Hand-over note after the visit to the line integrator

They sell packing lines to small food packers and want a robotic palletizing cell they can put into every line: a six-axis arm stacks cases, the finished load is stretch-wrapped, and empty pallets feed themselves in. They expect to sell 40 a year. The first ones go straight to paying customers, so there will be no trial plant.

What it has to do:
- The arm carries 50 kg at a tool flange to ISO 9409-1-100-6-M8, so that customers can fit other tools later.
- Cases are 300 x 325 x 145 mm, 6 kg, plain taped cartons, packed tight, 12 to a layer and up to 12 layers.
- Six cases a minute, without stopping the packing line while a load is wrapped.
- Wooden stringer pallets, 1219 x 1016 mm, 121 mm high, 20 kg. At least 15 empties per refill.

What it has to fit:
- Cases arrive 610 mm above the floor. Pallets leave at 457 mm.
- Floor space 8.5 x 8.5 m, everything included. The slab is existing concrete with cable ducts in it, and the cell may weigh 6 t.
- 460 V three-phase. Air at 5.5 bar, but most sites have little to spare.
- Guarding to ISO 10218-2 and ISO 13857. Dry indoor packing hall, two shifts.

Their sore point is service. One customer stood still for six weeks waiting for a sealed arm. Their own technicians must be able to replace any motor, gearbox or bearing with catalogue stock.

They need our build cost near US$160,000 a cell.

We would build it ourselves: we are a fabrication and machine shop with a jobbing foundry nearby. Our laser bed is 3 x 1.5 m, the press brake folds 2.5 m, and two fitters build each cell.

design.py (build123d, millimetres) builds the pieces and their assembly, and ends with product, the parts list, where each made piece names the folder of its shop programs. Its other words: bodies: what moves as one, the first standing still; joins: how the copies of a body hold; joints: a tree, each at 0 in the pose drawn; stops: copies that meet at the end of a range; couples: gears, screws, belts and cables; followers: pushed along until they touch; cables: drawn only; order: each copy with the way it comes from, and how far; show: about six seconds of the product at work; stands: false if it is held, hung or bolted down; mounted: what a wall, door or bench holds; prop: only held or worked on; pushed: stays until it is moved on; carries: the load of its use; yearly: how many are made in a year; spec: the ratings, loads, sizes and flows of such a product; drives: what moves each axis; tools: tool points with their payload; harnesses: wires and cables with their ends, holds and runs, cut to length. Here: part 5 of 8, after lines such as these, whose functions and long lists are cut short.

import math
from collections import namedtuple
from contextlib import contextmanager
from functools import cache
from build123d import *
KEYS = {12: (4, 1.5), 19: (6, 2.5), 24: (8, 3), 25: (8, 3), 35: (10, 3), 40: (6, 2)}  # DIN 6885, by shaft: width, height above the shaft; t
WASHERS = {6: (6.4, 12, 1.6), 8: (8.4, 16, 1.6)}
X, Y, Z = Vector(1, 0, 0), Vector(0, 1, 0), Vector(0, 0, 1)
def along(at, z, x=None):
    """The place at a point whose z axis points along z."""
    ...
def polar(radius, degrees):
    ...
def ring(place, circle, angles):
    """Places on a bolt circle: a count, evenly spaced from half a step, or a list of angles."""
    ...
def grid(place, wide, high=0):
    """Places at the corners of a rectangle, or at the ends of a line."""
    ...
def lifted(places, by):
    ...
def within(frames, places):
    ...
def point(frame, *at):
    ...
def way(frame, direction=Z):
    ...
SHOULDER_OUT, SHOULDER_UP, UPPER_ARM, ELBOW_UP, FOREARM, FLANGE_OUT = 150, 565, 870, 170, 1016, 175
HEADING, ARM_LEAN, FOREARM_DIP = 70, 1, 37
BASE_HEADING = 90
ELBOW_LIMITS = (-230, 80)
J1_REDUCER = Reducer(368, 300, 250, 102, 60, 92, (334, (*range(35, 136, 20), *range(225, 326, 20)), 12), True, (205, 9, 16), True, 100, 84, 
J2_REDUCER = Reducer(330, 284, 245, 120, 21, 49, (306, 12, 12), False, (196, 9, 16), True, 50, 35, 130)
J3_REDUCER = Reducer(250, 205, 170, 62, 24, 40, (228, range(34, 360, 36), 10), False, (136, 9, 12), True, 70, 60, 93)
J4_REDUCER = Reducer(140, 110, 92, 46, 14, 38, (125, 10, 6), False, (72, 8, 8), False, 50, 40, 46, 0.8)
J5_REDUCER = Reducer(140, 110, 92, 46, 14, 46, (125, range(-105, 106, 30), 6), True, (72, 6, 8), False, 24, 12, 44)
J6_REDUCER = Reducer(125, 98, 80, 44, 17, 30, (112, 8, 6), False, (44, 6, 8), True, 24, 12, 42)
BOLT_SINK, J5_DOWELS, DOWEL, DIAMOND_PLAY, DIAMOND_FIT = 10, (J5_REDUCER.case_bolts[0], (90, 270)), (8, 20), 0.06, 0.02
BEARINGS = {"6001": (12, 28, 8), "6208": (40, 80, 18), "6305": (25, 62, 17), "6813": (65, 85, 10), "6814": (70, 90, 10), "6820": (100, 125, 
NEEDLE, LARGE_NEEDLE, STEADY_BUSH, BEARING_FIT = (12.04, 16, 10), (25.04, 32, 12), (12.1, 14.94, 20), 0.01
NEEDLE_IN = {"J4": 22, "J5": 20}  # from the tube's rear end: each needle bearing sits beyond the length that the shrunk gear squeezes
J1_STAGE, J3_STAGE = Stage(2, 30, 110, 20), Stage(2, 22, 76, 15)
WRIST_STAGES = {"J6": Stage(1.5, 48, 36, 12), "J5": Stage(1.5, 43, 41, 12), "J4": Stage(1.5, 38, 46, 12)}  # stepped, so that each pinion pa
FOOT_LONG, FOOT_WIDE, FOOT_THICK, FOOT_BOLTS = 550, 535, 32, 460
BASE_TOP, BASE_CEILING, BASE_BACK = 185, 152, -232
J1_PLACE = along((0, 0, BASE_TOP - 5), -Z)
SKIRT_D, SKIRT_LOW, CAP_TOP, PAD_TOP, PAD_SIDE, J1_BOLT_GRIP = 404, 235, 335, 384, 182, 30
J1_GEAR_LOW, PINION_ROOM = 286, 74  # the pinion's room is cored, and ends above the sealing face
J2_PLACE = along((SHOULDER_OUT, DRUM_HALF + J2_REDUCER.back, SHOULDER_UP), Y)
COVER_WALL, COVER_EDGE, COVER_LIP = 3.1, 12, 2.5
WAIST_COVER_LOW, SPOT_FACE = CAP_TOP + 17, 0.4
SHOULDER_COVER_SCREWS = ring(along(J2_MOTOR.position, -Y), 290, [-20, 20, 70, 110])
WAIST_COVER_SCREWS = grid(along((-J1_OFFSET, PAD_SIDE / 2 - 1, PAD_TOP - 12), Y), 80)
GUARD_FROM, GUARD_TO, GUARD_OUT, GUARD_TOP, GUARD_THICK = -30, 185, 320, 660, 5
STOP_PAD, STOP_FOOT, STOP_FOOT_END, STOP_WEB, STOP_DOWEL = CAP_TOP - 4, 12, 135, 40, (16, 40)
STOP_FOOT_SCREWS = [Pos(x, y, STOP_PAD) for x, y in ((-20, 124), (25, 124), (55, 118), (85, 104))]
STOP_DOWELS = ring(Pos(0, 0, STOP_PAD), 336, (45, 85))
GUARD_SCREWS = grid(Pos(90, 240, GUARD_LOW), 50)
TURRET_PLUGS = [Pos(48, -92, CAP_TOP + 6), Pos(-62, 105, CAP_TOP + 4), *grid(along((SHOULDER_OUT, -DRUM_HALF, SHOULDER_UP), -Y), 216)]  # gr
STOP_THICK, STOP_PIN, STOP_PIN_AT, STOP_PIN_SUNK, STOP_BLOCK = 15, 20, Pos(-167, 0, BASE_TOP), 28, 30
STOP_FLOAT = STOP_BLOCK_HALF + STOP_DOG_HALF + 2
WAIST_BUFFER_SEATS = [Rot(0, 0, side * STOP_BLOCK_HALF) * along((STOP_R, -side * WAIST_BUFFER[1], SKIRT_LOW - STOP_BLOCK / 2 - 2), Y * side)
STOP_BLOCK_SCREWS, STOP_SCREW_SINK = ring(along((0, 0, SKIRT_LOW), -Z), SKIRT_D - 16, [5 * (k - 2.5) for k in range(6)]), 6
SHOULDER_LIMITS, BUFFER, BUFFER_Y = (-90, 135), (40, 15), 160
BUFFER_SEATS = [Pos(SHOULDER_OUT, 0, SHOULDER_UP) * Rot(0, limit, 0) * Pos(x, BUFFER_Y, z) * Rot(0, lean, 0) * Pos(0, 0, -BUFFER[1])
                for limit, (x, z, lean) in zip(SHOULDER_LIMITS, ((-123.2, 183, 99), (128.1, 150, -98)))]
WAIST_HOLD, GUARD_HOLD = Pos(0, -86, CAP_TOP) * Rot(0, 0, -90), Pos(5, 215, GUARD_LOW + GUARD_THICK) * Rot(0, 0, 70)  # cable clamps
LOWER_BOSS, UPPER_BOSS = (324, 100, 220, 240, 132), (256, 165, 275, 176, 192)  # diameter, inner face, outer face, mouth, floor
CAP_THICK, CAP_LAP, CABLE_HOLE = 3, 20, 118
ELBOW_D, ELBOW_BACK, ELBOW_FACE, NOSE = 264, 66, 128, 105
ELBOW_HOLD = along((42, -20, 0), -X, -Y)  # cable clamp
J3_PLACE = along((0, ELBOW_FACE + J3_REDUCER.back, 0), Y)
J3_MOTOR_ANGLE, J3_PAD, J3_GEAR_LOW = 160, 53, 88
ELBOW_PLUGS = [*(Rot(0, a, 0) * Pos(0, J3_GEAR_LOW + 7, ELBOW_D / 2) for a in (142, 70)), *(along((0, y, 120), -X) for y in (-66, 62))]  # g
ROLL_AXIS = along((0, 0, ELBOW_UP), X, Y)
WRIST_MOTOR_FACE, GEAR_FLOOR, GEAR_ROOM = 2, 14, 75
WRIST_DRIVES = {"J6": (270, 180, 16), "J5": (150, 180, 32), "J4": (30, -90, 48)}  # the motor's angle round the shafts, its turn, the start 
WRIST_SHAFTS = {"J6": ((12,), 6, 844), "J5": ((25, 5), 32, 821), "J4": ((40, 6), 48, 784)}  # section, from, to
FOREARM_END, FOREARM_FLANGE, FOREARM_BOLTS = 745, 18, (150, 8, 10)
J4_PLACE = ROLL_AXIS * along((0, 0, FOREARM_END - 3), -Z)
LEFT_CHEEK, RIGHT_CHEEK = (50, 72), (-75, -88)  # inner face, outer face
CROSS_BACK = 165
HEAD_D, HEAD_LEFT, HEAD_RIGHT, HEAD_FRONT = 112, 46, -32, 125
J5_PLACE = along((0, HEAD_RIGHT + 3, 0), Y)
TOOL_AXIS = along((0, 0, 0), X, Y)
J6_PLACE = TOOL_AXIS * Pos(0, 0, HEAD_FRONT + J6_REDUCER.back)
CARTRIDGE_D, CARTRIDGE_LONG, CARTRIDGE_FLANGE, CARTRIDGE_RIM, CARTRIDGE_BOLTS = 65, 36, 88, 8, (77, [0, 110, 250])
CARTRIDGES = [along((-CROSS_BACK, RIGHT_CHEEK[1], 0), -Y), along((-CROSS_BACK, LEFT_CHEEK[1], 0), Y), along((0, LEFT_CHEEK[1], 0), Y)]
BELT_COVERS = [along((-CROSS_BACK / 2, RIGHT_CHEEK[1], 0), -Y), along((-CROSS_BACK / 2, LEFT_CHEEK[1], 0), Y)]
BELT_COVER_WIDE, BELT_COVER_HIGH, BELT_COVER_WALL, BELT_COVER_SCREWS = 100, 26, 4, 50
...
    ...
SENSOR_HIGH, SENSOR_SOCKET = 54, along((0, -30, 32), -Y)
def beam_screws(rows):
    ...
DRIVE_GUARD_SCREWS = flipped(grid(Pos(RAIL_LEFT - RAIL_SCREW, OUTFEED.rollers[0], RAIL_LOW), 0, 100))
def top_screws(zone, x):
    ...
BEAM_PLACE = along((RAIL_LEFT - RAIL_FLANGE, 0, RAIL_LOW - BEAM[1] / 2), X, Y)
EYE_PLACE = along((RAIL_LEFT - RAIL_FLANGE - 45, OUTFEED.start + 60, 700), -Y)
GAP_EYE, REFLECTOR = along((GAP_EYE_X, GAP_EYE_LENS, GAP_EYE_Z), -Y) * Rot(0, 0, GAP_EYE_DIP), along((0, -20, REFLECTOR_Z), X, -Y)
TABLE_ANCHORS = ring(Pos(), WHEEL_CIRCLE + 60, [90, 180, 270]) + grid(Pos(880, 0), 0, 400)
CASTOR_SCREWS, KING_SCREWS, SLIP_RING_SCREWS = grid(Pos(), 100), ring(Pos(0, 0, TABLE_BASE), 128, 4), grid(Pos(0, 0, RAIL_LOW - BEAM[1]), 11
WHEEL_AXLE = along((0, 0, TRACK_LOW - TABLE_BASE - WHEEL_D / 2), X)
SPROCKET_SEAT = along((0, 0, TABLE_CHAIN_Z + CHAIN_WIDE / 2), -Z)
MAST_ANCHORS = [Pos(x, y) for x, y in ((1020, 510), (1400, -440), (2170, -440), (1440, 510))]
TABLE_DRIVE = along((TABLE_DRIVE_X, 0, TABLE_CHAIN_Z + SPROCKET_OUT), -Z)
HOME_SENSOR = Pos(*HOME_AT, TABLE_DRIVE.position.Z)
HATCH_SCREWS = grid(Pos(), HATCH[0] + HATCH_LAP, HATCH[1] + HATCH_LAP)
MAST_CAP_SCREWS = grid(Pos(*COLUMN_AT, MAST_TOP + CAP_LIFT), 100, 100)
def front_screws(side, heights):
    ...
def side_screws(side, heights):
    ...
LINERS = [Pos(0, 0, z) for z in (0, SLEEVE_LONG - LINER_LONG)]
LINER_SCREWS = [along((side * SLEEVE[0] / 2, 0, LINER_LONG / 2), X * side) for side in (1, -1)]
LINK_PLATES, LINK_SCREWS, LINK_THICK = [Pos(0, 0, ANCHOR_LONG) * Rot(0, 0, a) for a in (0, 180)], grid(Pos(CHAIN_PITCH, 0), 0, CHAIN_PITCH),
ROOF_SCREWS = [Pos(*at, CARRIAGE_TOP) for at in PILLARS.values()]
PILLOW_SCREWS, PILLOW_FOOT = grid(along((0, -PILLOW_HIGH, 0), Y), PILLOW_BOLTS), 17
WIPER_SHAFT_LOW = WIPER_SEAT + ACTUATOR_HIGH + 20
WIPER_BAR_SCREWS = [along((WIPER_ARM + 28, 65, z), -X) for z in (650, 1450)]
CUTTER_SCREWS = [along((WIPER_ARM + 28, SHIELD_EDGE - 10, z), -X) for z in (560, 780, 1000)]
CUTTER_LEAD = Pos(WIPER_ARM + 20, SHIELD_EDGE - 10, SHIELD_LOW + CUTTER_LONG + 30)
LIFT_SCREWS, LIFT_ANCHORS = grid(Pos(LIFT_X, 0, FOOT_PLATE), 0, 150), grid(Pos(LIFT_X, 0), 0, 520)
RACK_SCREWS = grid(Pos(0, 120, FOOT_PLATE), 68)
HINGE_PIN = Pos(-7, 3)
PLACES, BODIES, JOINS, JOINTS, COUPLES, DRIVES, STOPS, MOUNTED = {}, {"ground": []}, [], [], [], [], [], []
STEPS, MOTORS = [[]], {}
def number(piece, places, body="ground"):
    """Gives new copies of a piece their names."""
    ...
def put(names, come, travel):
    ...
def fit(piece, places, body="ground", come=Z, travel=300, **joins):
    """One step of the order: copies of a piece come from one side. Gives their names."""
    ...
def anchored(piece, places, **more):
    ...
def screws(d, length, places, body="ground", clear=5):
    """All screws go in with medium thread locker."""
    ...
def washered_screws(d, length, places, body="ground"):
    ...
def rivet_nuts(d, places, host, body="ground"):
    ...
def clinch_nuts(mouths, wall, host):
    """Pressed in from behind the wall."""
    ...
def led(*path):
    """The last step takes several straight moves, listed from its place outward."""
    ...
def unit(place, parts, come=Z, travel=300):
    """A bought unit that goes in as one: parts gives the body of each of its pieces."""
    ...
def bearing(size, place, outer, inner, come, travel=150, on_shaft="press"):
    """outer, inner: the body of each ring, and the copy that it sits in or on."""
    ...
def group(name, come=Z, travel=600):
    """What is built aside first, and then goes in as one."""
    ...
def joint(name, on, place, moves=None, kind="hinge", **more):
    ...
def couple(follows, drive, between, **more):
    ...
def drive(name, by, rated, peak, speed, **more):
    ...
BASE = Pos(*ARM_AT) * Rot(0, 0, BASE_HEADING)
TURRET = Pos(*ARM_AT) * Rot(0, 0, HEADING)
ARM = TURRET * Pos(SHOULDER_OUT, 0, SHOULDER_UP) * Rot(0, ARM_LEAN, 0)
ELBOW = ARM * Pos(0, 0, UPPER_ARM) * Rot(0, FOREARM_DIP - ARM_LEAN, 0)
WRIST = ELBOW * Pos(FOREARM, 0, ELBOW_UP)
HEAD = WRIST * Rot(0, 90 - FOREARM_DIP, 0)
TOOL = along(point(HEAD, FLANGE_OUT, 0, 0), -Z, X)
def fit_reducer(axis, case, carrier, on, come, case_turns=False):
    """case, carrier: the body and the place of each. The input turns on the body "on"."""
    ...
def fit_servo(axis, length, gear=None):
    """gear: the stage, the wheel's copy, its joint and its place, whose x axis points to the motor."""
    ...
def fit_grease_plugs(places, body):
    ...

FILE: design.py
def fit_cross_pin(gear, from_apex, shaft, body, how="press"):
    """Through a mitre gear and its shaft."""
    place = placed(gear) * along((-CROSS_PIN[1] / 2, 0, from_apex), X)
    fit("Cross pin", place, body, way(place), 70, **{how: shaft})


def fit_input_shaft(axis, place, **joins):
    """The shaft takes its key at the bench."""
    body, key = f"{axis} input", place * stub_keyseat(axis)[0].place
    with group(f"{axis} input shaft", way(place), 300):
        shaft = fit(f"{axis} input shaft", place, body, **joins)
        fit("Input key", key, body, way(key), 10, press=shaft)
    return shaft

def build_waist():
    gear = TURRET * Pos(0, 0, J1_GEAR_LOW) * Rot(0, 0, 180)
    with group("arm base"):
        fit("Base", BASE)
        fit("Waist pipe", BASE * Pos(0, 0, BASE_CEILING), press="Base-1")
        stop_ring = fit("Waist stop ring", BASE, "waist stop")
        pin = fit("Waist stop pin", BASE * STOP_PIN_AT, press="Base-1")
        fit("Waist stop dog", BASE, "waist stop", weld=stop_ring)
        joint("waist stop", "ground", BASE * Pos(0, 0, BASE_TOP + STOP_THICK / 2), range=[-STOP_FLOAT, STOP_FLOAT])
        STOPS.extend({"joint": "waist stop", "at": at, "between": [stop_ring, pin]} for at in (-STOP_FLOAT, STOP_FLOAT))
        joint("J1", "ground", TURRET * Pos(0, 0, BASE_TOP + 45), "turret", range=[BASE_HEADING - HEADING - 180, BASE_HEADING - HEADING + 180])
        with group("J1 reducer", Z, 300):  # the gear goes on at the bench, while the sleeve stands on a tube anvil in the carrier's bore
            fit_reducer("J1", ("turret", TURRET * J1_PLACE), ("ground", BASE * J1_PLACE), "turret", Z, True)
            fit("J1 centre gear", gear, "J1 input", press="J1 reducer input-1")
        screws(16, 55, out_bolts(J1_REDUCER, BASE * J1_PLACE, BASE_TOP - 5 - BASE_CEILING))
    screws(20, 55, grid(BASE * Pos(0, 0, FOOT_THICK - 2), FOOT_BOLTS, FOOT_BOLTS))
    with group("turret"):
        fit("Turret", TURRET, "turret")
        fit_grease_plugs(within(TURRET, TURRET_PLUGS), "turret")
        fit("Waist stop block", TURRET, "turret", -Z)
        screws(8, 50, within(TURRET, lifted(STOP_BLOCK_SCREWS, STOP_BLOCK - STOP_SCREW_SINK)), "turret")
        for place in within(TURRET, WAIST_BUFFER_SEATS):
            fit("Waist buffer", place, "turret", way(place), 200)
        fit("Waist seal", TURRET * Pos(0, 0, J1_GEAR_LOW + 38), "turret", -Z, press="Turret-1")
        # Oil-proof anaerobic retaining compound, put on the sleeve before the turret is lowered, keeps the inner ring from creeping
        bearing("6820", TURRET * Pos(0, 0, J1_GEAR_LOW + 23), ("turret", "Turret-1"), ("J1 input", "J1 reducer input-1"), -Z, on_shaft="glue")
    screws(12, 50, flipped(case_bolts(J1_REDUCER, TURRET * J1_PLACE, J1_REDUCER.back + J1_BOLT_GRIP)), "turret")
    fit_servo("J1", 35, (J1_STAGE, "J1 centre gear-1", "J1 input", gear))


def build_shoulder():
    left = way(TURRET, Y)
    fit("Stop dowel", within(TURRET, lifted(STOP_DOWELS, STOP_FOOT - STOP_DOWEL[1])), "turret", press="Turret-1")
    with group("shoulder stop"):
        fit("Shoulder stop", TURRET, "turret", weld=fit("Shoulder stop foot", TURRET, "turret"))
        for limit, place in zip(SHOULDER_LIMITS, within(TURRET, BUFFER_SEATS)):
            STOPS.append({"joint": "J2", "at": limit - ARM_LEAN, "between": ["Upper arm-1", fit("Shoulder buffer", place, "turret", way(place), 30)]})
    screws(10, 25, within(TURRET, lifted(STOP_FOOT_SCREWS, STOP_FOOT)), "turret")
    joint("J2", "turret", TURRET * J2_PLACE, "upper arm", range=[limit - ARM_LEAN for limit in SHOULDER_LIMITS])
    out = ARM * along((0, J2_PLACE.position.Y, 0), Y)
    fit_reducer("J2", ("turret", TURRET * J2_PLACE), ("upper arm", out), "turret", left)
    screws(12, 50, case_bolts(J2_REDUCER, TURRET * J2_PLACE, J2_REDUCER.front), "turret")
    fit_servo("J2", 35)
    fit("Upper arm", ARM, "upper arm", left)
    screws(16, 55, out_bolts(J2_REDUCER, ARM * BOSSES[0][0], LOWER_BOSS[4]), "upper arm")
    fit("Elbow pipe", ARM * BOSSES[1][0] * Pos(0, 0, ELBOW_BACK - 2), "upper arm", way(TURRET, -Y), press="Upper arm-1")


def build_elbow():
    left, side = way(ELBOW, Y), ELBOW * along((0, 0, 0), Y)
    bent = FOREARM_DIP - ARM_LEAN
    joint("J3", "upper arm", ELBOW * J3_PLACE, "elbow", range=[limit - bent for limit in ELBOW_LIMITS], after={"hose arm": -90})  # the hose arm is set along the forearm for work over the back
    gear = side * Pos(0, 0, J3_GEAR_LOW) * Rot(0, 0, J3_MOTOR_ANGLE)
    with group("elbow", way(ELBOW, -Y)):
        housing = fit("Elbow housing", ELBOW, "elbow")
        fit_grease_plugs(within(ELBOW, ELBOW_PLUGS), "elbow")
        fit("Elbow seal", side * Pos(0, 0, ELBOW_BACK), "elbow", left, press=housing)
        bearing("6814", side * Pos(0, 0, J3_GEAR_LOW - 13), ("elbow", housing), ("J3 input", "J3 reducer input-1"), left, on_shaft="glue")  # retaining compound, as at J1
        with group("J3 reducer", left):
            fit_reducer("J3", ("elbow", ELBOW * J3_PLACE), ("upper arm", ARM * Pos(0, 0, UPPER_ARM) * J3_PLACE), "elbow", left)
            fit("J3 centre gear", gear, "J3 input", way(ELBOW, -Y), press="J3 reducer input-1")
        screws(10, 35, case_bolts(J3_REDUCER, ELBOW * J3_PLACE, J3_REDUCER.front), "elbow")
        HOLDS["elbow"] = fit_clamp("Arm cable clamp", ARM_CLAMP, ELBOW * ELBOW_HOLD, "elbow")
        fit_servo("J3", 25, (J3_STAGE, "J3 centre gear-1", "J3 input", gear))
    screws(12, 50, out_bolts(J3_REDUCER, ARM * BOSSES[1][0], UPPER_BOSS[4]), "upper arm")


def build_forearm():
    axis, ahead, behind = ELBOW * ROLL_AXIS, way(ELBOW, X), way(ELBOW, -X)
    bodies = {"J6": "J6 shaft", "J5": "J5 shaft", "J4": "J4 input"}
    gears = {name: axis * Pos(0, 0, start) * Rot(0, 0, angle) for name, (angle, _, start) in WRIST_DRIVES.items()}
    bearing("6001", axis * Pos(0, 0, GEAR_FLOOR - 8), ("elbow", "Elbow housing-1"), ("J6 shaft", "J6 shaft-1"), ahead, on_shaft="glue")
    for name, (_, start, end) in WRIST_SHAFTS.items():  # each gear is shrunk on at the bench, and each tube then slides over the shaft before it
        with group(f"{name} shaft", ahead, 900):
            shaft = fit(f"{name} shaft", axis * Pos(0, 0, start), bodies[name])
            if name == "J4":
                fit("Clamp collar", axis * Pos(0, 0, NOSE + 9), bodies[name], behind, clamp=shaft)
                bearing("6208", axis * Pos(0, 0, NOSE - 9), ("elbow", "Elbow housing-1"), (bodies[name], shaft), behind)
                fit("Large needle bearing", axis * Pos(0, 0, start + NEEDLE_IN[name]), bodies[name], behind, press=shaft)  # carries the J5 shaft beside its gear
            if name == "J5":
                fit("Steady bush", axis * Pos(0, 0, (start + end - STEADY_BUSH[2]) / 2), bodies[name], ahead, 450, glue=shaft)  # keeps the J6 shaft from whirling
                fit("Needle bearing", axis * Pos(0, 0, start + NEEDLE_IN[name]), bodies[name], behind, press=shaft)
                fit("Needle bearing", axis * Pos(0, 0, end - 10), bodies[name], ahead, press=shaft)
            fit(f"{name} gear", gears[name], bodies[name], behind, press=shaft)
    fit("Forearm", axis, "elbow", ahead, 800)
    screws(10, 35, ring(axis * Pos(0, 0, NOSE + FOREARM_FLANGE), *FOREARM_BOLTS[:2]), "elbow", 750)
    fit("Forearm seal", axis * Pos(0, 0, FOREARM_END - 11), "elbow", ahead, press="Forearm-1")
    pin = placed(shaft) * J4_PIN * Pos(0, 0, KEYS[J4_REDUCER.bore][1] - DRIVE_PIN[1])
    fit("Drive pin", pin, "J4 input", way(pin), 30, press=shaft)
    joint("J4", "elbow", axis * Pos(0, 0, FOREARM_END + 20), "wrist", range=[-360, 360])
    fit_reducer("J4", ("wrist", ELBOW * J4_PLACE), ("elbow", ELBOW * J4_PLACE), "elbow", ahead, True)
    screws(8, 50, flipped(out_bolts(J4_REDUCER, ELBOW * J4_PLACE, BOLT_SINK - J4_REDUCER.long)), "elbow", 100)
    for name in ("J5", "J6"):
        joint(bodies[name], "elbow", gears[name])
    for name in WRIST_DRIVES:
        fit_servo(name, 25, (WRIST_STAGES[name], f"{name} gear-1", bodies[name], gears[name]))


def fit_cartridge(place, body, gear, size, toward, on="wrist"):
    """A cross shaft in its cartridge, with a mitre gear that has a tooth toward its mate."""
    out, inward = way(place), way(place, -Z)
    shaft = f"Cross shaft-{len(PLACES.get('Cross shaft', [])) + 1}"
    with group(body, out, 150):
        case = fit("Bearing cartridge", place, "wrist")
        clocked = along(place.position, out, toward) * Rot(0, 0, 180 / size[0])
        with group(f"{body} and its bearing", inward, 300):  # goes into the cartridge by a drift on the outer ring
            fit("Cross shaft", clocked, body, inward)
            bearing("6001", place * Pos(0, 0, -CARTRIDGE_LONG), ("wrist", case), (body, shaft), out)
        bearing("6001", place * Pos(0, 0, -8), ("wrist", case), (body, shaft), out)  # by a drift on both rings, with the shaft's end on the anvil
        mitre = fit(gear, clocked * Pos(0, 0, -CARTRIDGE_LONG - 8 - size[3]), body, inward, press=shaft)
        fit_cross_pin(mitre, size[3] - CROSS_PIN_IN, shaft, body)
    screws(5, 16, ring(place, *CARTRIDGE_BOLTS), "wrist")
    joint(body, on, place)
    return mitre, fit("Wrist pulley", place, body, out, clamp=shaft)


def build_wrist():
    ahead, behind, left, right, down = way(WRIST, X), way(WRIST, -X), way(WRIST, Y), way(WRIST, -Y), way(HEAD, X)
    apex, tool = WRIST * Pos(-CROSS_BACK, 0, 0), HEAD * TOOL_AXIS
    held = apex * along((-LARGE_MITRE[3], 0, 0), -X)
    fit("Rear thrust ring", held * Pos(0, 0, BEARINGS["6305"][2]), "wrist", ahead)
    bearing("6305", held, ("wrist", "Wrist fork-1"), ("J5 shaft", "J5 shaft-1"), ahead)
    fit("Front thrust ring", flipped(held), "wrist", ahead)
    large = fit("J5 driving mitre gear", apex * along((0, 0, 0), -X, -Y), "J5 shaft", ahead, press="J5 shaft-1")
    pin = placed("J5 shaft-1") * J5_PIN * Pos(0, 0, -3)
    fit("Short cross pin", pin, "J5 shaft", way(pin), 40, press=large)
    small = fit("J6 driving mitre gear", apex * along((0, 0, 0), -X, Y), "J6 shaft", ahead, glue="J6 shaft-1")  # slid on with retaining compound, and pinned
    fit_cross_pin(small, MITRE_BOSS[1] + CROSS_PIN_IN, "J6 shaft-1", "J6 shaft")
    with group("wrist fork", ahead, 300):
        fork = fit("Wrist fork", WRIST, "wrist")
        fit_grease_plugs(within(WRIST, FORK_PLUGS + CHEEK_PLUGS), "wrist")
    for place in case_bolts(J4_REDUCER, ELBOW * J4_PLACE, J4_REDUCER.front):
        screws(6, 35, [place], "wrist")
        led(way(place, Z * 60), list(place.position - Vector(point(ELBOW * J4_PLACE, 0, 0, -J4_REDUCER.front))))
    joint("J5", "wrist", WRIST * J5_PLACE, "head", range=[-125 - 90 + FOREARM_DIP, 125 - 90 + FOREARM_DIP])
    joint("J6", "head", HEAD * J6_PLACE, "tool", range=[-360, 360])
    with group("wrist head", ahead, 300):
        head = fit("Wrist head", HEAD, "head")
        fit_grease_plugs(within(HEAD, HEAD_PLUGS), "head")
        # Nothing backs a press inside the head: the input shaft slides through bearing and gear, and its pin through the shaft, each with retaining compound
        bearing("6001", tool * Pos(0, 0, 40), ("head", head), ("J6 input", "J6 input shaft-1"), down, on_shaft="glue")
        last = fit("J6 mitre gear", tool, "J6 input", left)
        led(way(HEAD, X * -8), way(HEAD, Y * 120))
        fit_input_shaft("J6", tool, glue=last)
        fit_cross_pin(last, SMALL_MITRE[3] - CROSS_PIN_IN, "J6 input shaft-1", "J6 input", "glue")
        fit_reducer("J6", ("head", HEAD * J6_PLACE), ("tool", TOOL * Pos(0, 0, J6_PLACE.position.X - FLANGE_OUT)), "head", down)
        screws(6, 25, case_bolts(J6_REDUCER, HEAD * J6_PLACE, J6_REDUCER.front), "head")
        bearing("6813", HEAD * along((0, HEAD_LEFT - 10, 0), Y), ("head", head), ("wrist", "Bearing cartridge-1"), left)
        fit_reducer("J5", ("wrist", WRIST * J5_PLACE), ("head", HEAD * J5_PLACE), "wrist", right)
        screws(8, 50, flipped(out_bolts(J5_REDUCER, HEAD * J5_PLACE, BOLT_SINK - J5_REDUCER.long)), "head")
    led(way(WRIST, Y * 2), way(WRIST, X * 300))
    idler = fit_cartridge(WRIST * CARTRIDGES[2], "J6 idler", "J6 mitre gear", SMALL_MITRE, down, on="head")  # its bearings are in the fork; its turn is counted from the head
    cheek = WRIST * along((0, RIGHT_CHEEK[1], 0), -Y)
    for piece, place in zip(("Dowel", "Diamond pin"), ring(cheek * Pos(0, 0, -DOWEL[1] - 2), *J5_DOWELS)):
        fit(piece, place, "wrist", right, 30, press=fork)
    screws(6, 35, case_bolts(J5_REDUCER, cheek, 0), "wrist")
    stub = fit_input_shaft("J5", cheek, glue="J5 reducer input-1")
    fit("Wrist seal", cheek * Pos(0, 0, -J5_SEAL[2] - 1), "wrist", right, 30, press=fork)
    driven = fit("Wrist pulley", cheek, "J5 input", right, clamp=stub)
    bend = fit_cartridge(WRIST * CARTRIDGES[0], "J5 cross shaft", "J5 driven mitre gear", LARGE_MITRE, behind)
    spin = fit_cartridge(WRIST * CARTRIDGES[1], "J6 cross shaft", "J6 mitre gear", SMALL_MITRE, behind)
    belts = [fit("Wrist belt", WRIST * place * Pos(0, 0, 11), "wrist", way(WRIST * place)) for place in BELT_COVERS]
    for step in STEPS[-1][-2:]:
        step["in_place"] = "wound"
    # The controller adds J4's turn to both inner shafts and J5's to the J6 shaft; a couple follows one joint only
    couple("J5 cross shaft", "J5 input", (bend[1], driven), belt=belts[0])
    couple("J5 shaft", "J5 cross shaft", (large, bend[0]), ratio=1)
    couple("J6 idler", "J6 input", (idler[0], last), ratio=-1)
    couple("J6 cross shaft", "J6 idler", (spin[1], idler[1]), belt=belts[1])
    couple("J6 shaft", "J6 cross shaft", (small, spin[0]), ratio=1)
    for axis, place in zip(("J5", "J6"), within(WRIST, BELT_COVERS)):
        unit(place * TENSIONER, {"Belt tensioner stud": "wrist", "Belt tensioner roller": f"{axis} tensioner"}, way(place), 40)
        joint(f"{axis} tensioner", "wrist", place * TENSIONER * Pos(0, 0, 11))
        fit("Belt cover", place, "wrist", way(place))
        screws(6, 35, grid(place * Pos(0, 0, BELT_COVER_HIGH), BELT_COVER_SCREWS), "wrist")
    fit("Tool flange", TOOL, "tool", down)
    screws(8, 25, out_bolts(J6_REDUCER, TOOL, -FLANGE_RECESS), "tool", 60)


def build_gripper():
    plenum = TOOL * Pos(0, 0, PLENUM_AT)
    roof, face = flipped(plenum)[0], plenum * Pos(0, 0, PLENUM_HIGH)
    fit("Dowel", TOOL * Pos(FLANGE_CIRCLE / 2, 0, -10), "tool", -Z, press="Tool flange-1")
    with group("gripper frame", -Z):
        fit("Gripper pilot", TOOL, "tool", press=fit("Gripper adapter", TOOL, "tool"))
        fit("Gripper post", grid(TOOL * Pos(0, 0, ADAPTER_THICK), POST_GRID, POST_GRID), "tool", -Z)
        screws(8, 25, flipped(grid(TOOL, POST_GRID, POST_GRID)), "tool")
    screws(8, 25, ring(TOOL * Pos(0, 0, ADAPTER_THICK), *FLANGE_BOLTS), "tool")
    fit("Gripper body", plenum, "tool", -Z)
    screws(8, 25, grid(plenum * Pos(0, 0, PLENUM_ROOF), POST_GRID, POST_GRID), "tool", 60)
    fit("Valve plate", face, "tool", -Z)
    screws(5, 12, within(face * Pos(0, 0, VALVE_PLATE), VALVE_SCREWS), "tool")
    fit("Suction pad", face * Pos(0, 0, VALVE_PLATE), "tool", -Z, glue="Valve plate-1")
    inlet = roof * Pos(INLET_AT, 0) * Rot(0, 0, 180)
    fit("Hose inlet", inlet, "tool", travel=40)
    fit("Release valve", roof * Pos(RELEASE_AT, 0), "tool", travel=40)
    screws(5, 16, ring(inlet * Pos(0, 0, 8), *INLET_SCREWS) + grid(roof * Pos(RELEASE_AT, 0, 8), 0, 100), "tool")


def fit_arm_cap(name, place, boss):
    fit(name, ARM * place * Pos(0, 0, boss[2]), "upper arm", way(TURRET, Y))
    screws(5, 12, lifted(cap_screws(ARM * place, boss), CAP_THICK), "upper arm")


def build_cable_guard():
    left = way(TURRET, Y)
    fit_arm_cap("Shoulder cap", *BOSSES[0])
    fit("Shoulder grommet", placed("Shoulder cap-1") * Pos(0, 0, CAP_THICK), "upper arm", left, 20, snap="Shoulder cap-1")
    with group("cable guard", left):
        fit("Cable guard wall", TURRET, "turret", way(TURRET, -X), weld=fit("Cable guard", TURRET, "turret"))
        fit("Turret rod", TURRET_ROD_PLACE, "turret", left, weld="Cable guard wall-1")
        HOLDS["turret"] = fit_clamp("Shoulder cable clamp", SHOULDER_CLAMP, TURRET * GUARD_HOLD, "turret")
    screws(10, 20, within(TURRET, lifted(GUARD_SCREWS, GUARD_THICK)), "turret")
    led([0, 0, 25], way(TURRET, X * 400))


def build_arm_covers():
    fit_arm_cap("Elbow cap", *BOSSES[1])
    for k in range(2):
        fit("Washer M6", within(BASE, lifted(TRAY_COVER_SCREWS, k * WASHERS[6][2])), travel=10)
    with group("connector cover"):
        cover = fit("Connector cover", BASE)
        fit("Connector gasket", BASE, come=-Z, glue=cover)
    led([0, 0, 7], way(BASE, X * -250))
    screws(5, 12, within(BASE, lifted(TRAY_COVER_SCREWS, BOX_GAP + 2)))
    for piece, place, body, come, seats in (("Waist cover", TURRET, "turret", Y, lifted(WAIST_COVER_SCREWS, -SPOT_FACE)), ("Shoulder cover", TURRET, "turret", -Y, SHOULDER_COVER_SCREWS),
                                            ("Elbow cover", ELBOW, "elbow", -X, ELBOW_COVER_SCREWS)):
        fit(piece, place, body, way(place, come), 150 if come == Y else 300)
        washered_screws(6, 16, within(place, lifted(seats, COVER_WALL)), body)


def build_arm():
    for build in (build_waist, build_shoulder, build_elbow, build_forearm, build_wrist, build_gripper, build_arm_wiring, build_arm_covers):
        build()
    # Rated torque, peak torque and speed: within both what the motor gives through its gearing and what the reducer bears
    ratings = {"J1": (1960, 4900, 175), "J2": (3136, 7840, 175), "J3": (1176, 2940, 175), "J4": (220, 600, 250), "J5": (210, 600, 250), "J6": (140, 400, 355)}
    for axis, rating in ratings.items():
        drive(axis, MOTORS[axis], *rating, brake=True, **{"J5": {"with": "J4"}, "J6": {"with": "J5"}}.get(axis, {}))


def anchors(piece, places):
    anchored(piece, places, travel=60)


def fit_foot(piece, place):
    foot = anchored(piece, place)
    anchors("Floor anchor", within(place, FOOT_ANCHORS))
    return foot


def fit_wall_unit(piece, place, length=12, body="ground"):
    name = fit(piece, place, body, way(place, -X if piece == "Gate switch" else Z), 60)
    screws(5, length, unit_holes(place * Pos(0, 0, 5)), body)
    return name


def lead_down_post(copy, post):
    place = placed(copy)
    inside = point(place, 0, -70, -FENCE_POST[0] / 2)
    line(copy.replace("-", " "), SENSOR_CABLE, socket(copy, "screw", flipped(place)[0]), point(place, 0, -5, -22), inside, floor_duct(*inside[:2]), after=post)


def fit_post_unit(piece, place, post):
    rivet_nuts(5, unit_holes(place), post)
    lead_down_post(fit_wall_unit(piece, place, 16), post)


def fit_gearmotor(kind, name, place, body, thick, wheel="Drive sprocket", wide=CHAIN_WIDE):
    """A gearmotor behind a plate of this thickness; gives the wheel on its shaft, and the motor's two copies."""
    motor = unit(place, {f"{kind} gearmotor": body, f"{kind} gearmotor shaft": name}, way(place, -Z), 70)
    washered_screws(8, 25, ring(place * Pos(0, 0, thick), *GEARMOTOR_BOLTS), body)
    joint(name, body, place)
    return fit(wheel, place * Pos(0, 0, SPROCKET_OUT - wide / 2), name, way(place), 45, clamp=motor[1]), motor


def fit_chain(piece, start, end, axis, body):
    name = fit(piece, along(start, axis, Vector(end) - Vector(start)), body)
    STEPS[-1][-1] = {"put": [name], "in_place": "wound"}
    return name


def fit_rollers(piece, axle, places, name, body, seats=Pos()):
    """Each roller turns on its axle; gives (joint, copy) for each."""
    rollers = []
    for k, place in enumerate(places, 1):
        turns = f"{name} {k}"
        shell = number(piece, place, turns)
        put(number(axle, within(place, seats), body) + shell, way(place), 20)
        joint(turns, body, place)
        rollers.append((turns, *shell))
    return rollers


def fit_heavy_rollers(piece, span, places, name, body):
    return fit_rollers(piece, "Roller axle end", places, name, body, [Pos(), along((0, 0, span), -Z)])


def fit_lugged_roller(piece, x, y, span, name, body, shelves):
    place = along((x, y, ROLLER_Z), X)
    with group(name):
        fit("Roller lug", place * Pos(0, 0, -LUG_THICK), body, weld=shelves[0])
        fit_heavy_rollers(piece, span, [place], name, body)
        fit("Roller lug", place * Pos(0, 0, span), body, X, weld=shelves[1])


def build_trestle(y):
    """A cross beam on two braced legs with levelling feet; gives the beam."""
    sides = [Pos(x, y) * Rot(0, 0, turn if y == OUTFEED.beams[0] else -90) for x, turn in zip(LEG_X, (180, 0))]
    feet = [Pos(point(side, LEVELLER_OUT, 0, 0)) for side in sides]
    with group(f"trestle {len(PLACES.get('Leg brace', [])) + 1}"):
        beam = fit("Cross beam", Pos(0, y) * BEAM_PLACE)
        legs = fit("Conveyor leg", lifted(sides, LEG_LIFT + LEG_TAB), come=-Z, weld=beam)
        fit("Leg brace", along((LEG_X[0] + LEG_TUBE[0] / 2, y, 110), X), come=-Y, weld=tuple(legs))
        fit("Leg tab", lifted(sides, LEG_LIFT), come=-Z, weld=legs)
        anchored("Levelling foot", feet, come=-Z, travel=100)
    anchors("Floor anchor", within(feet, LEVELLER_ANCHOR))
    return beam


def fit_pallet_sensor(y, rail_copy, body):
    place = Pos(RAIL_RIGHT - SENSOR_REACH, y, SENSOR_Z) * Rot(0, 0, -90)
    fit("Mounting strap", place, body, -X, weld=rail_copy)
    return socket(fit_wall_unit("Photo sensor", place, body=body), "M12 4", place * SENSOR_SOCKET)


def fit_gap_eye(name, rails, y):
    """The table may turn only while this beam is clear."""
    place, far = Pos(0, y), Pos(RAIL_LEFT - RAIL_FLANGE, y - REFLECTOR.position.Y)
    fit("Gap eye bracket", place, come=X, weld=rails[1])
    dropped(f"{name} gap eye", SENSOR_LEAD, socket(fit_wall_unit("Gap eye", place * GAP_EYE), "M12 4", place * GAP_EYE * along((30, -65, GAP_EYE_LENS), -Y)))
    fit("Mounting strap", far * REFLECTOR * Pos(0, UNIT_SCREWS / 2), come=-X, weld=rails[0])
    fit("Reflector", far * REFLECTOR, come=way(far, X), travel=30)
    screws(5, 16, lifted(far * REFLECTOR, 10), clear=REFLECTOR_BOSS)

def build_zone(name, zone, body="ground", under=None):
    """A chain-driven roller conveyor, on its own legs or on the cross beams that lie under it; gives its rails."""
    beams = under or [build_trestle(y) for y in zone.beams]
    face = along((CHAIN_PLANES[0] + SPROCKET_OUT, zone.rollers[0], DRIVE_Z), -X)
    fit("Drive plate", face, body, weld=beams[0])
    sprocket, motor = fit_gearmotor("Roller", f"{name.lower()} rollers", face, body, DRIVE_PLATE)
    drive(f"{name.lower()} rollers", motor, 110, 220, 270)
    if under:
        wire_turntable()
    else:
        dropped(f"{name} motor", MOTOR_CABLE, motor_plug(motor[0]), after=motor[0])
        fit_earth(name, beams[0], along((0, zone.beams[0] + BEAM[0] / 2, 250), Y, -Z))
    rivet_nuts(10, beam_screws(zone.beams), beams * 2, body)
    turned_round = Pos(2 * LINE_X, zone.start + zone.end) * Rot(0, 0, 180)
    rails = [(f"{name} {side} rail", Pos()) for side in ("left", "right")] if zone is OUTFEED else [(f"{name} rail", place) for place in (Pos(), turned_round)]
    left = fit(*rails[0], body)
    if zone is OUTFEED:
        fit("Outfeed chain pan", Pos(), weld=left)
    rivet_nuts(10, top_screws(zone, RAIL_LEFT - RAIL_SCREW), left, body)
    rollers = fit_heavy_rollers("Table roller" if under else "Pallet roller", RAIL_SPAN, [along((RAIL_LEFT, y, ROLLER_Z), X) for y in zone.rollers], f"{name.lower()} roller", body)
    with group(f"{name.lower()} right rail", X, 320):
        right = fit(*rails[1], body)
        sensors = [fit_pallet_sensor(y, right, body) for y in zone.sensors]
    for k, plug in enumerate(sensors, 1):
        if under:
            line("Table pallet sensor", SENSOR_LEAD, plug, (300, -490, 350), TABLE_TIES[0], (110, -200, 345), rotor_lead(-90), after="@table right rail")
        else:
            dropped(f"{name} pallet sensor {k}", SENSOR_LEAD, plug, after=f"@{name.lower()} right rail")
    screws(10, 25, lifted(beam_screws(zone.beams), RAIL_THICK), body)
    wheels = [(f"{name.lower()} rollers", sprocket, zone.rollers[0], DRIVE_Z), *((*r, y, ROLLER_Z) for r, y in zip(rollers, zone.rollers))]
    for k, (a, b) in enumerate(zip(wheels, wheels[1:len(wheels) - zone.idle])):
        x = CHAIN_PLANES[k % 2]
        couple(b[0], a[0], (b[1], a[1]), belt=fit_chain("Roller chain" if k and not under else "Short chain", (x, *a[2:]), (x, *b[2:]), X, body))
    fit(f"{name} chain guard", Pos(), body)
    if not under:
        screws(10, 20, lifted(top_screws(zone, RAIL_LEFT - RAIL_SCREW), 2))
    return left, right


def fit_actuator(name, place, body, swing, speed, come):
    parts = unit(place, {"Rotary actuator": body, "Rotary actuator table": name}, come, 110)
    screws(8, 25, grid(place * Pos(0, 0, 10), ACTUATOR_SCREWS), body)
    joint(name, body, place * Pos(0, 0, 50), range=swing)
    drive(name, parts, 32, 32, speed)
    return place * Pos(0, 0, ACTUATOR_HIGH)


def build_turntable():
    fit("Table base", Pos())
    anchors("Floor anchor", TABLE_ANCHORS)
    fit("Mast base", Pos())
    anchors("Heavy anchor", MAST_ANCHORS)
    with group("table drive"):
        fit("Table drive guard", Pos(), weld="Mast base-1")
        sprocket, motor = fit_gearmotor("Brake", "table motor", TABLE_DRIVE, "ground", 6)
        home = fit_wall_unit("Photo sensor", HOME_SENSOR)
    line("Table home sensor", SENSOR_LEAD, socket(home, "M12 4", HOME_SENSOR * SENSOR_SOCKET), fit_tie(HOME_SENSOR * Pos(0, -230), "Table drive guard-1", SENSOR_LEAD[1]),
         point(HOME_SENSOR, 0, -530, 15), floor_duct(HOME_AT[0], -560))
    for k, place in enumerate(CASTORS, 1):
        unit(place, {"Table wheel fork": "ground", "Table wheel": f"table wheel {k}"})
        joint(f"table wheel {k}", "ground", place * WHEEL_AXLE)
    screws(10, 20, within(CASTORS, lifted(CASTOR_SCREWS, 10)))
    fit_earth("Table", "Table base-1", Pos(-120, 690, TABLE_BASE) * Rot(0, 0, 90), 110)
    fit("King post", Pos())
    screws(10, 20, lifted(KING_SCREWS, 10))
    with group("table disc"):
        fit("Table hub", Pos(), "table", -Z, weld=fit("Track disc", Pos(), "table"))
        beams = fit("Cross beam", [Pos(0, y) * BEAM_PLACE for y in TABLE.beams], "table", weld="Track disc-1")
        for x in (-OUTRIGGER_X, OUTRIGGER_X):
            fit("Table tie", along((x, -TIE_LONG / 2, BEAM_PLACE.position.Z), Y), "table", weld=(*beams, "Track disc-1"))
        for end, beam in zip((Pos(), Rot(0, 0, 180)), beams):
            arms = fit("Table outrigger", grid(end * along((0, TABLE.beams[0] + BEAM[0] / 2, BEAM_PLACE.position.Z), Y), 2 * OUTRIGGER_X), "table", weld=beam)
            fit("Table tie", end * along((-TIE_LONG / 2, BEARER_Y, BEAM_PLACE.position.Z), X), "table", weld=tuple(arms))
        bearing("6820", Pos(0, 0, KING_BEARING), ("table", "Table hub-1"), ("ground", "King post-1"), -Z)
        fit("Table sprocket", SPROCKET_SEAT, "table", -Z)
        screws(10, 35, ring(SPROCKET_SEAT * Pos(0, 0, CHAIN_WIDE), *SPROCKET_BOLTS), "table")
    joint("turntable", "ground", Pos(0, 0, KING_BEARING), "table")
    couple("table motor", "turntable", (sprocket, "Table sprocket-1"), belt=fit_chain("Table chain", (0, 0, TABLE_CHAIN_Z), (TABLE_DRIVE_X, 0, TABLE_CHAIN_Z), Z, "ground"))
    drive("turntable", motor, 400, 800, 90, brake=True)
    spare = [(1680 + x, y - 140, MAST_BASE + 8 + 2 * k) for k, (x, y) in enumerate(polar(100, -90 + 60 * k) for k in range(9))]
    line("Table motor", BRAKE_MOTOR_CABLE, motor_plug(motor[0], "M17 6", exit=[0, -1, 0]), (1350, -200, 250), fit_tie(Pos(1520, -240, MAST_BASE) * Rot(0, 0, 90), "Mast base-1", 12),
         *spare, (2100, -10, 40), floor_duct(2300, -10), cover="yellow sleeve")
    line("Table encoder", SCREENED_CABLE, encoder_plug(motor[0], exit=[0, 1, 0]), (1290, 150, 250), fit_tie(Pos(1290, 320, MAST_BASE), "Mast base-1", SCREENED_CABLE[1]), (1290, 600, 60), floor_duct(1290, 660),
         after="Slip ring stator-1")
    unit(Pos(), {"Slip ring stator": "ground", "Slip ring rotor": "table"})
    screws(6, 16, lifted(SLIP_RING_SCREWS, 6), "table")
    clamp_ties = [fit_tie(Pos(585, y, RAIL_LOW - BEAM[1]) * Rot(0, 0, 90), "Track disc-1", 6.3, "table") for y in (-45, 40, 70)]
    build_zone("Table", TABLE, "table", beams)
    for k, (side, end) in enumerate(((1, "rear"), (-1, "front")), 1):
        shelf = fit("Table end plate", Rot(0, 0, 90 - 90 * side), "table", Y * side, weld=(f"Table tie-{k + 2}", f"Table outrigger-{2 * k - 1}", f"Table outrigger-{2 * k}"))
        for kind, (y, span) in END_ROLLERS.items():
            fit_lugged_roller(f"{kind} end roller", -span / 2, side * y, span, f"{end} {kind.lower()} roller", "table", [shelf] * 2)
    with group("left deck"):
        fit("Deck skirt", Pos(0, 0, 2) * Rot(0, 0, 180), "table", -Z, weld=fit("Left deck", Pos(0, 0, 2), "table"))
    rivet_nuts(10, top_screws(TABLE, RAIL_RIGHT + RAIL_SCREW), "Table rail-2", "table")
    with group("right deck"):
        right = fit("Right deck", Pos(), "table")
        fit("Mounting strap", along((*HOME_AT, RAIL_HIGH - SENSOR_REACH), -Y) * Pos(0, 0, 3), "table", X, 80, weld=right)  # the home sensor's flag
        fit("Film deflector", Pos(), "table", weld=right)
        fit("Film clamp base", CLAMP_PIVOT, "table", -Z, weld=right)
        hub = fit_actuator("film clamp", CLAMP_PIVOT, "table", [-90, 0], 90, -Z)
        fit("Film clamp anvil", Pos(hub.position.X - 5, ANVIL_Y, DECK_TOP), "table", glue=right)
        fit("Film clamp arm", hub, "film clamp")
        screws(8, 25, grid(hub * Pos(0, 0, 10), 0, ACTUATOR_TABLE), "film clamp")
    screws(10, 25, lifted(top_screws(TABLE, RAIL_LEFT - RAIL_SCREW), DECK_THICK + 2) + lifted(top_screws(TABLE, RAIL_RIGHT + RAIL_SCREW), DECK_THICK), "table")
    wire_film_clamp(clamp_ties)


def build_mandrel(floor):
    spindle = fit("Film spindle", Pos(*FILM_AT, CARRIAGE_FLOOR - CARRIAGE_PLATE), "carriage", weld=floor)
    washer = fit("Brake washer", Pos(*FILM_AT, CARRIAGE_FLOOR), "carriage", travel=600, glue=floor)
    foot = fit("Core plug", CORE_PLACE, "film mandrel", travel=600)
    joint("film mandrel", "carriage", placed(spindle) * Pos(0, 0, 30), lifts_off=True, holds_by=[washer, foot])


def build_stretch_guard(pillars):
    x, y = PILLARS["hinge"]
    hinges = [Pos(x + PILLAR / 2 + 2, y + PILLAR / 2, z) * Rot(0, 0, -90) for z in (CARRIAGE_FLOOR + 110, CARRIAGE_ROOF - 110)]
    fit("Guard hinge leaf", hinges, "carriage", Y, 60, weld=pillars["hinge"])
    catch = fit("Guard catch", Pos(0, 0, CARRIAGE_FLOOR + FILM_SPAN / 2), "carriage", -Y, 60, weld=pillars["catch"])
    with group("stretch guard"):
        guard = fit("Stretch guard", Pos(), "stretch guard")
        fit("Guard hinge knuckle", hinges, "stretch guard", X, weld=guard)
    led([0, 0, 40], [15, 0, 0], [0, -350, 0])
    joint("stretch guard", "carriage", hinges[1] * Pos(HINGE_PIN.position.X, -HINGE_PIN.position.Y), range=[0, GUARD_SWING], holds_by=[guard, catch])


def build_carriage():
    x, y = COLUMN_AT
    sleeve = fit("Carriage sleeve", Pos(x, y, SLEEVE_LOW), "carriage")
    arm = fit("Carriage arm", along((x, y - SLEEVE[1] / 2, SLEEVE_LOW + 30), -Y), "carriage", -Y, weld=sleeve)
    fit("Chain anchor", along((x - SLEEVE[0] / 2, HOIST_Y - SPROCKET_OUT, SLEEVE_LOW + 200), -X), "carriage", -X, weld=sleeve)
    floor = fit("Carriage floor", Pos(), "carriage", weld=arm)
    build_mandrel(floor)
    build_stretch_guard({name: fit("Carriage pillar", Pos(*at, CARRIAGE_FLOOR), "carriage", weld=floor) for name, at in PILLARS.items()})
    slow, fast, *_ = (fit_rollers(piece, "Film roller axle", [Pos(*at, CARRIAGE_FLOOR) for at in spots], piece.lower(), "carriage")[0] for piece, spots in FILM_ROLLERS.items())
    upper, lower = FILM_MOTOR.position.Z - SPROCKET_OUT, CARRIAGE_FLOOR + SLOW_WHEEL[1]
    couple(fast[0], slow[0], (fast[1], slow[1]), belt=fit_chain("Stretch chain", (*SLOW_AT, lower), (*FAST_AT, lower), Z, "carriage"))
    with group("carriage roof"):
        roof = fit("Carriage roof", Pos(), "carriage")
        CARRIAGE_TIES.append(fit_tie(Pos(x + 20, -30, CARRIAGE_TOP), roof, 13, "carriage"))
        sprocket, motor = fit_gearmotor("Light", "film feed", FILM_MOTOR, "carriage", CARRIAGE_PLATE)
        fit_wall_unit("Photo eye", HEIGHT_EYE, body="carriage")
        fit_wall_unit("Carriage box", CARRIAGE_BOX, body="carriage")
    screws(10, 25, ROOF_SCREWS, "carriage")
    couple(slow[0], "film feed", (slow[1], sprocket), belt=fit_chain("Short chain", (*SLOW_AT, upper), point(FILM_MOTOR, 0, 0, SPROCKET_OUT), Z, "carriage"))
    drive("film feed", motor, 36, 70, 540)
    CARRIAGE_TIES.append(fit_tie(along((x + 68, y - SLEEVE[1] / 2, SLEEVE_LOW + 300), -Y), sleeve, 13, "carriage"))
    for liner, come in zip(within(placed(sleeve), LINERS), (-Z, Z)):
        for turn in (0, 180):
            fit("Sleeve liner", liner * Rot(0, 0, turn), "carriage", come)
        screws(5, 12, within(liner, LINER_SCREWS), "carriage")


def build_mast_covers(column):
    """Shells, cap and hatches come off with their screws."""
    x, y = COLUMN_AT
    for side in (-1, 1):
        post = fit("Shell post", Pos(x + side * SHELL_POST_OFF, MAST_FRONT + 2 + SHELL_POST[1] / 2, MAST_BASE), weld="Mast base-1")
        rivet_nuts(5, lifted(front_screws(side, SHELL_SCREWS["Lower"] + SHELL_SCREWS["Upper"]), -2), post)
    fit("Column plug", Pos(), weld=column)
    stay = fit("Mounting strap", along((x - COLUMN[0] / 2, MAST_BACK - SENSOR_REACH, MAST_TOP - 40), X, -Z), weld=column)
    lower = fit("Mast back", BACK_HALVES[0], come=Y, weld="Mast base-1")
    upper = fit("Mast back", BACK_HALVES[1], come=Y, weld=(lower, stay))
    hatches = within(BACK_HALVES, HATCH_PLACE)
    for hatch, back in zip(hatches, (lower, upper)):
        heights = [z for level in SHELL_SCREWS.values() for z in level if (z > MAST_MIDDLE) == (back == upper)]
        clinch_nuts(within(hatch, HATCH_SCREWS) + lifted(side_screws(1, heights) + side_screws(-1, heights), -2), 2, back)
    fit("Cable grommet", MAST_HOLE, come=Y, travel=20, press=lower)
    wire_mast()
    for level, heights in SHELL_SCREWS.items():
        for name, side in (("left", -1), ("right", 1)):
            fit(f"{level} {name} mast shell", Pos(), come=X * side, travel=50)
            screws(5, 16, front_screws(side, heights))
            screws(5, 12, side_screws(side, heights))
    fit("Mast cap", Pos())
    screws(8, 25, lifted(MAST_CAP_SCREWS, 6))
    fit("Mast hatch", hatches, come=Y)
    screws(5, 12, within(hatches, lifted(HATCH_SCREWS, 2)))
    fit_earth("Mast", lower, along((1550, MAST_BACK + 2, 250), Y, -Z))


def build_wiper():
    """The arm's shaft stands in two pillow blocks, and the actuator under it only turns it."""
    pivot = Pos(*WIPER_AT)
    wiper, top = pivot * Rot(0, 0, WIPER_PARKED), pivot * Pos(0, 0, WIPER_SEAT)
    post = fit("Wiper post", pivot * Pos(0, -PILLOW_HIGH - WIPER_BRACKET - LEG[1] / 2, MAST_BASE), weld="Mast base-1")
    fit("Film clamp base", top * Rot(0, 0, 180), come=Y, weld=post)
    fit("Wiper bracket", pivot, come=Y, weld=post)
    hub = fit_actuator("wiper", top, "ground", [0, WIPER_SWING], 45, Y)
    air_lines("Wiper", "Rotary actuator-2", [along((0, 50, z), Y) for z in (30, 60)], 330)
    dropped("Wiper sensors", SENSOR_CABLE, socket("Rotary actuator-2", "lead", top * Rot(0, 0, -15) * along((0, 50, 45), Y)), 300)
    grips = [fit("Wiper coupling", hub, "wiper", Y, 120)]
    screws(8, 25, grid(hub * Pos(0, 0, 10), 0, ACTUATOR_TABLE), "wiper")
    for z in WIPER_BEARINGS:
        grips.append(unit(pivot * Pos(0, 0, z), {"Pillow block": "ground", "Pillow block ring": "wiper"}, Y, 120)[1])
        screws(12, 35, within(pivot * Pos(0, 0, z), lifted(PILLOW_SCREWS, PILLOW_FOOT)))
    with group("wiper"):
        shaft = fit("Wiper shaft", wiper * Pos(0, 0, WIPER_SHAFT_LOW), "wiper", clamp=tuple(grips))
        arm = fit("Wiper arm", wiper * along((-40, 0, WIPER_ARM_LOW + 40), X), "wiper", weld=shaft)
        fit("Wiper gusset", wiper * Pos(0, 0, WIPER_ARM_LOW), "wiper", way(wiper, Y), weld=(shaft, arm))
        upright = fit("Wiper upright", wiper * Pos(WIPER_ARM + 30, 0, 560), "wiper", way(wiper, X), weld=arm)
        fit("Wiper shield", wiper, "wiper", way(wiper, Y), weld=upright)
        fit("Wiper bar", wiper, "wiper", way(wiper, -X))
        screws(5, 12, within(wiper, lifted(WIPER_BAR_SCREWS, 8)), "wiper")
        cutter = fit("Film cutter", wiper, "wiper", way(wiper, -X))
        screws(4, 6, within(wiper, lifted(CUTTER_SCREWS, 2)), "wiper")
        fit("Wiper paddle", wiper * Pos(WIPER_ARM + 60 + PADDLE_OUT / 2, 0, 600), "wiper", way(wiper, X), glue=upright)
        fit("Wiper pad", wiper * Pos(WIPER_ARM + 30, -80, 650), "wiper", way(wiper, -Y), glue=upright)
        ties = [fit_tie(wiper * along((x, 20, WIPER_ARM_LOW + 40), Y) * Rot(0, 0, turn), arm, CUTTER_CABLE[1], "wiper") for x, turn in ((470, 90), (330, 45))]
    ties.append(fit_tie(placed(post) * along((0, -LEG[1] / 2, 680), -Y) * Rot(0, 0, 90), post, CUTTER_CABLE[1]))
    line("Film cutter", CUTTER_CABLE, socket(cutter, "lead", wiper * CUTTER_LEAD), point(wiper, WIPER_ARM, 110, 1300), *ties[:2], point(wiper, 250, 40, 1050), point(pivot, -190, -90, 720), ties[2],
         point(pivot, 60, -200, 560), point(pivot, 60, 100, 300), floor_duct(WIPER_AT[0] + 40, 680))


def build_wrapper():
    x, y = COLUMN_AT
    column = fit("Mast column", Pos(x, y, MAST_BASE), weld="Mast base-1")
    low, high = (along((HOIST_X, HOIST_Y, z), -Y) for z in (HOIST_LOW, HOIST_HIGH))
    fit("Hoist plate", low, come=-X, weld=column)
    fit("Stop dog", Pos(x + (COLUMN[0] + DOG[0]) / 2, y, SLEEVE_LOW - DOG[2]), come=X, weld=column)
    with group("carriage", travel=3000):
        build_carriage()
    fit("Stop dog", Pos(x + (COLUMN[0] + DOG[0]) / 2, y, SLEEVE_LOW + SLEEVE_LONG + CARRIAGE_TRAVEL), come=X, weld=column)
    fit("Hoist plate", high, come=-X, weld=column)
    joint("carriage", "ground", Pos(x, y, SLEEVE_LOW + SLEEVE_LONG / 2), kind="slide", range=[0, CARRIAGE_TRAVEL])
    STOPS.extend({"joint": "carriage", "at": at, "between": ["Carriage sleeve-1", f"Stop dog-{k}"]} for k, at in ((1, 0), (2, CARRIAGE_TRAVEL)))
    sprocket, motor = fit_gearmotor("Brake", "hoist", high, "ground", DRIVE_PLATE)
    stud = fit("Hoist idler stud", low, come=Y, travel=80)
    washered_screws(8, 25, ring(low * Pos(0, 0, DRIVE_PLATE), *GEARMOTOR_BOLTS))
    idler = fit("Hoist idler sprocket", low, "hoist idler", -Y, 45)
    fit("Clamp collar", low * Pos(0, 0, SPROCKET_OUT + CHAIN_WIDE / 2 + 0.1), come=-Y, travel=25, clamp=stud)
    joint("hoist idler", "ground", low * Pos(0, 0, SPROCKET_OUT))
    chain = fit_chain("Hoist chain", point(low, 0, 0, SPROCKET_OUT), point(high, 0, 0, SPROCKET_OUT), Y, "ground")
    links = within(placed("Chain anchor-1"), LINK_PLATES)
    for link in links:
        fit("Attachment plate", link, "carriage", way(link, X), 30)
    screws(5, 16, within(links, lifted(LINK_SCREWS, LINK_THICK)), "carriage", 40)
    couple("hoist", "carriage", (sprocket, "Chain anchor-1"), belt=chain, ratio=360 / (16 * CHAIN_PITCH))
    couple("hoist idler", "hoist", (idler, sprocket), belt=chain)
    drive("carriage", motor, 1900, 3800, 150, brake=True)
    build_mast_covers(column)
    roll = fit("Film roll", CORE_PLACE, "film mandrel", travel=650, rests="Core plug-1")
    fit("Core plug", flipped(CORE_PLACE * Pos(0, 0, FILM_ROLL[2])), "film mandrel", rests=roll)
    build_wiper()


def build_outfeed():
    rails = list(build_zone("Outfeed", OUTFEED))
    fit("End stop tab", END_STOP_TABS, come=-Y, weld=rails)
    fit("Photo eye bracket", Pos(), come=-X, weld=rails[0])
    fit("End stop", Pos(), come=-Y)
    screws(10, 20, lifted(END_STOP_SCREWS, RAIL_THICK))
    eye = EYE_PLACE * Pos(0, 0, -6) * Rot(0, 180, 0)
    line("Photo eye", SENSOR_CABLE, socket(fit_wall_unit("Photo eye", eye), "M12 8", eye * along((0, -30, 32), -Y)), point(eye, 0, -400, 20), (RAIL_LEFT, OUTFEED.start - 20, 310),
         *(fit_tie(place, "End stop-1", 6.3) for place in EYE_CLIPS), (RAIL_RIGHT + 30, OUTFEED.start - 15, 300), floor_duct(RAIL_RIGHT + 150, OUTFEED.start + 40), cover="grey sleeve")
    with group("transfer beam", -Z, 100):
        beam = fit("Cross beam", Pos(0, TRANSFER_Y) * BEAM_PLACE)
        rivet_nuts(10, beam_screws([TRANSFER_Y]), beam)
        pads = [fit("Stand tab", grid(Pos(x + TRANSFER_SPAN / 2, TRANSFER_Y, RAIL_LOW), TRANSFER_SPAN - 36), weld=beam) for x in TRANSFER_XS.values()]
    screws(10, 25, lifted(beam_screws([TRANSFER_Y]), RAIL_THICK))
    for shelves, (side, x) in zip(pads, TRANSFER_XS.items()):
        fit_lugged_roller("Transfer roller", x, TRANSFER_Y, TRANSFER_SPAN, f"{side} transfer roller", "ground", shelves)
    fit_gap_eye("Outfeed", rails, OUTFEED.end - 57)
    rivet_nuts(6, DRIVE_GUARD_SCREWS, rails[0])
    with group("drive guard", -Z, 150):
        fit("Drive guard tray", Pos(), come=X, weld=fit("Drive guard side", Pos()))
    washered_screws(6, 25, lifted(DRIVE_GUARD_SCREWS, 2))


MAGAZINE = Pos(LINE_X, WAITING_Y)


def build_line_shaft():
    """It lies under the supply conveyor, from the right lift's base to the left's."""
    lifts, turns = [MAGAZINE * Rot(0, 0, turn) for turn in (0, 180)], 360 / (math.pi * RACK_PINION)
    anchored("Lift base", lifts)
    anchors("Floor anchor", within(lifts, LIFT_ANCHORS))
    spots, axle = grid(MAGAZINE, 2 * LIFT_X), MAGAZINE * along((0, LINE_SHAFT_Y, LINE_SHAFT_Z), X)
    put(number("Rack housing", spots) + number("Line shaft", axle, "line shaft"), Z, 300)
    screws(10, 25, within(spots, lifted(RACK_SCREWS, 15)))
    joint("line shaft", "ground", axle * Pos(0, 0, LIFT_X))
    couple("line shaft", "right lift", ("Line shaft-1", "Lift rack-1"), ratio=turns, unit=True)
    couple("left lift", "line shaft", ("Lift rack-2", "Line shaft-1"), ratio=1 / turns, unit=True)
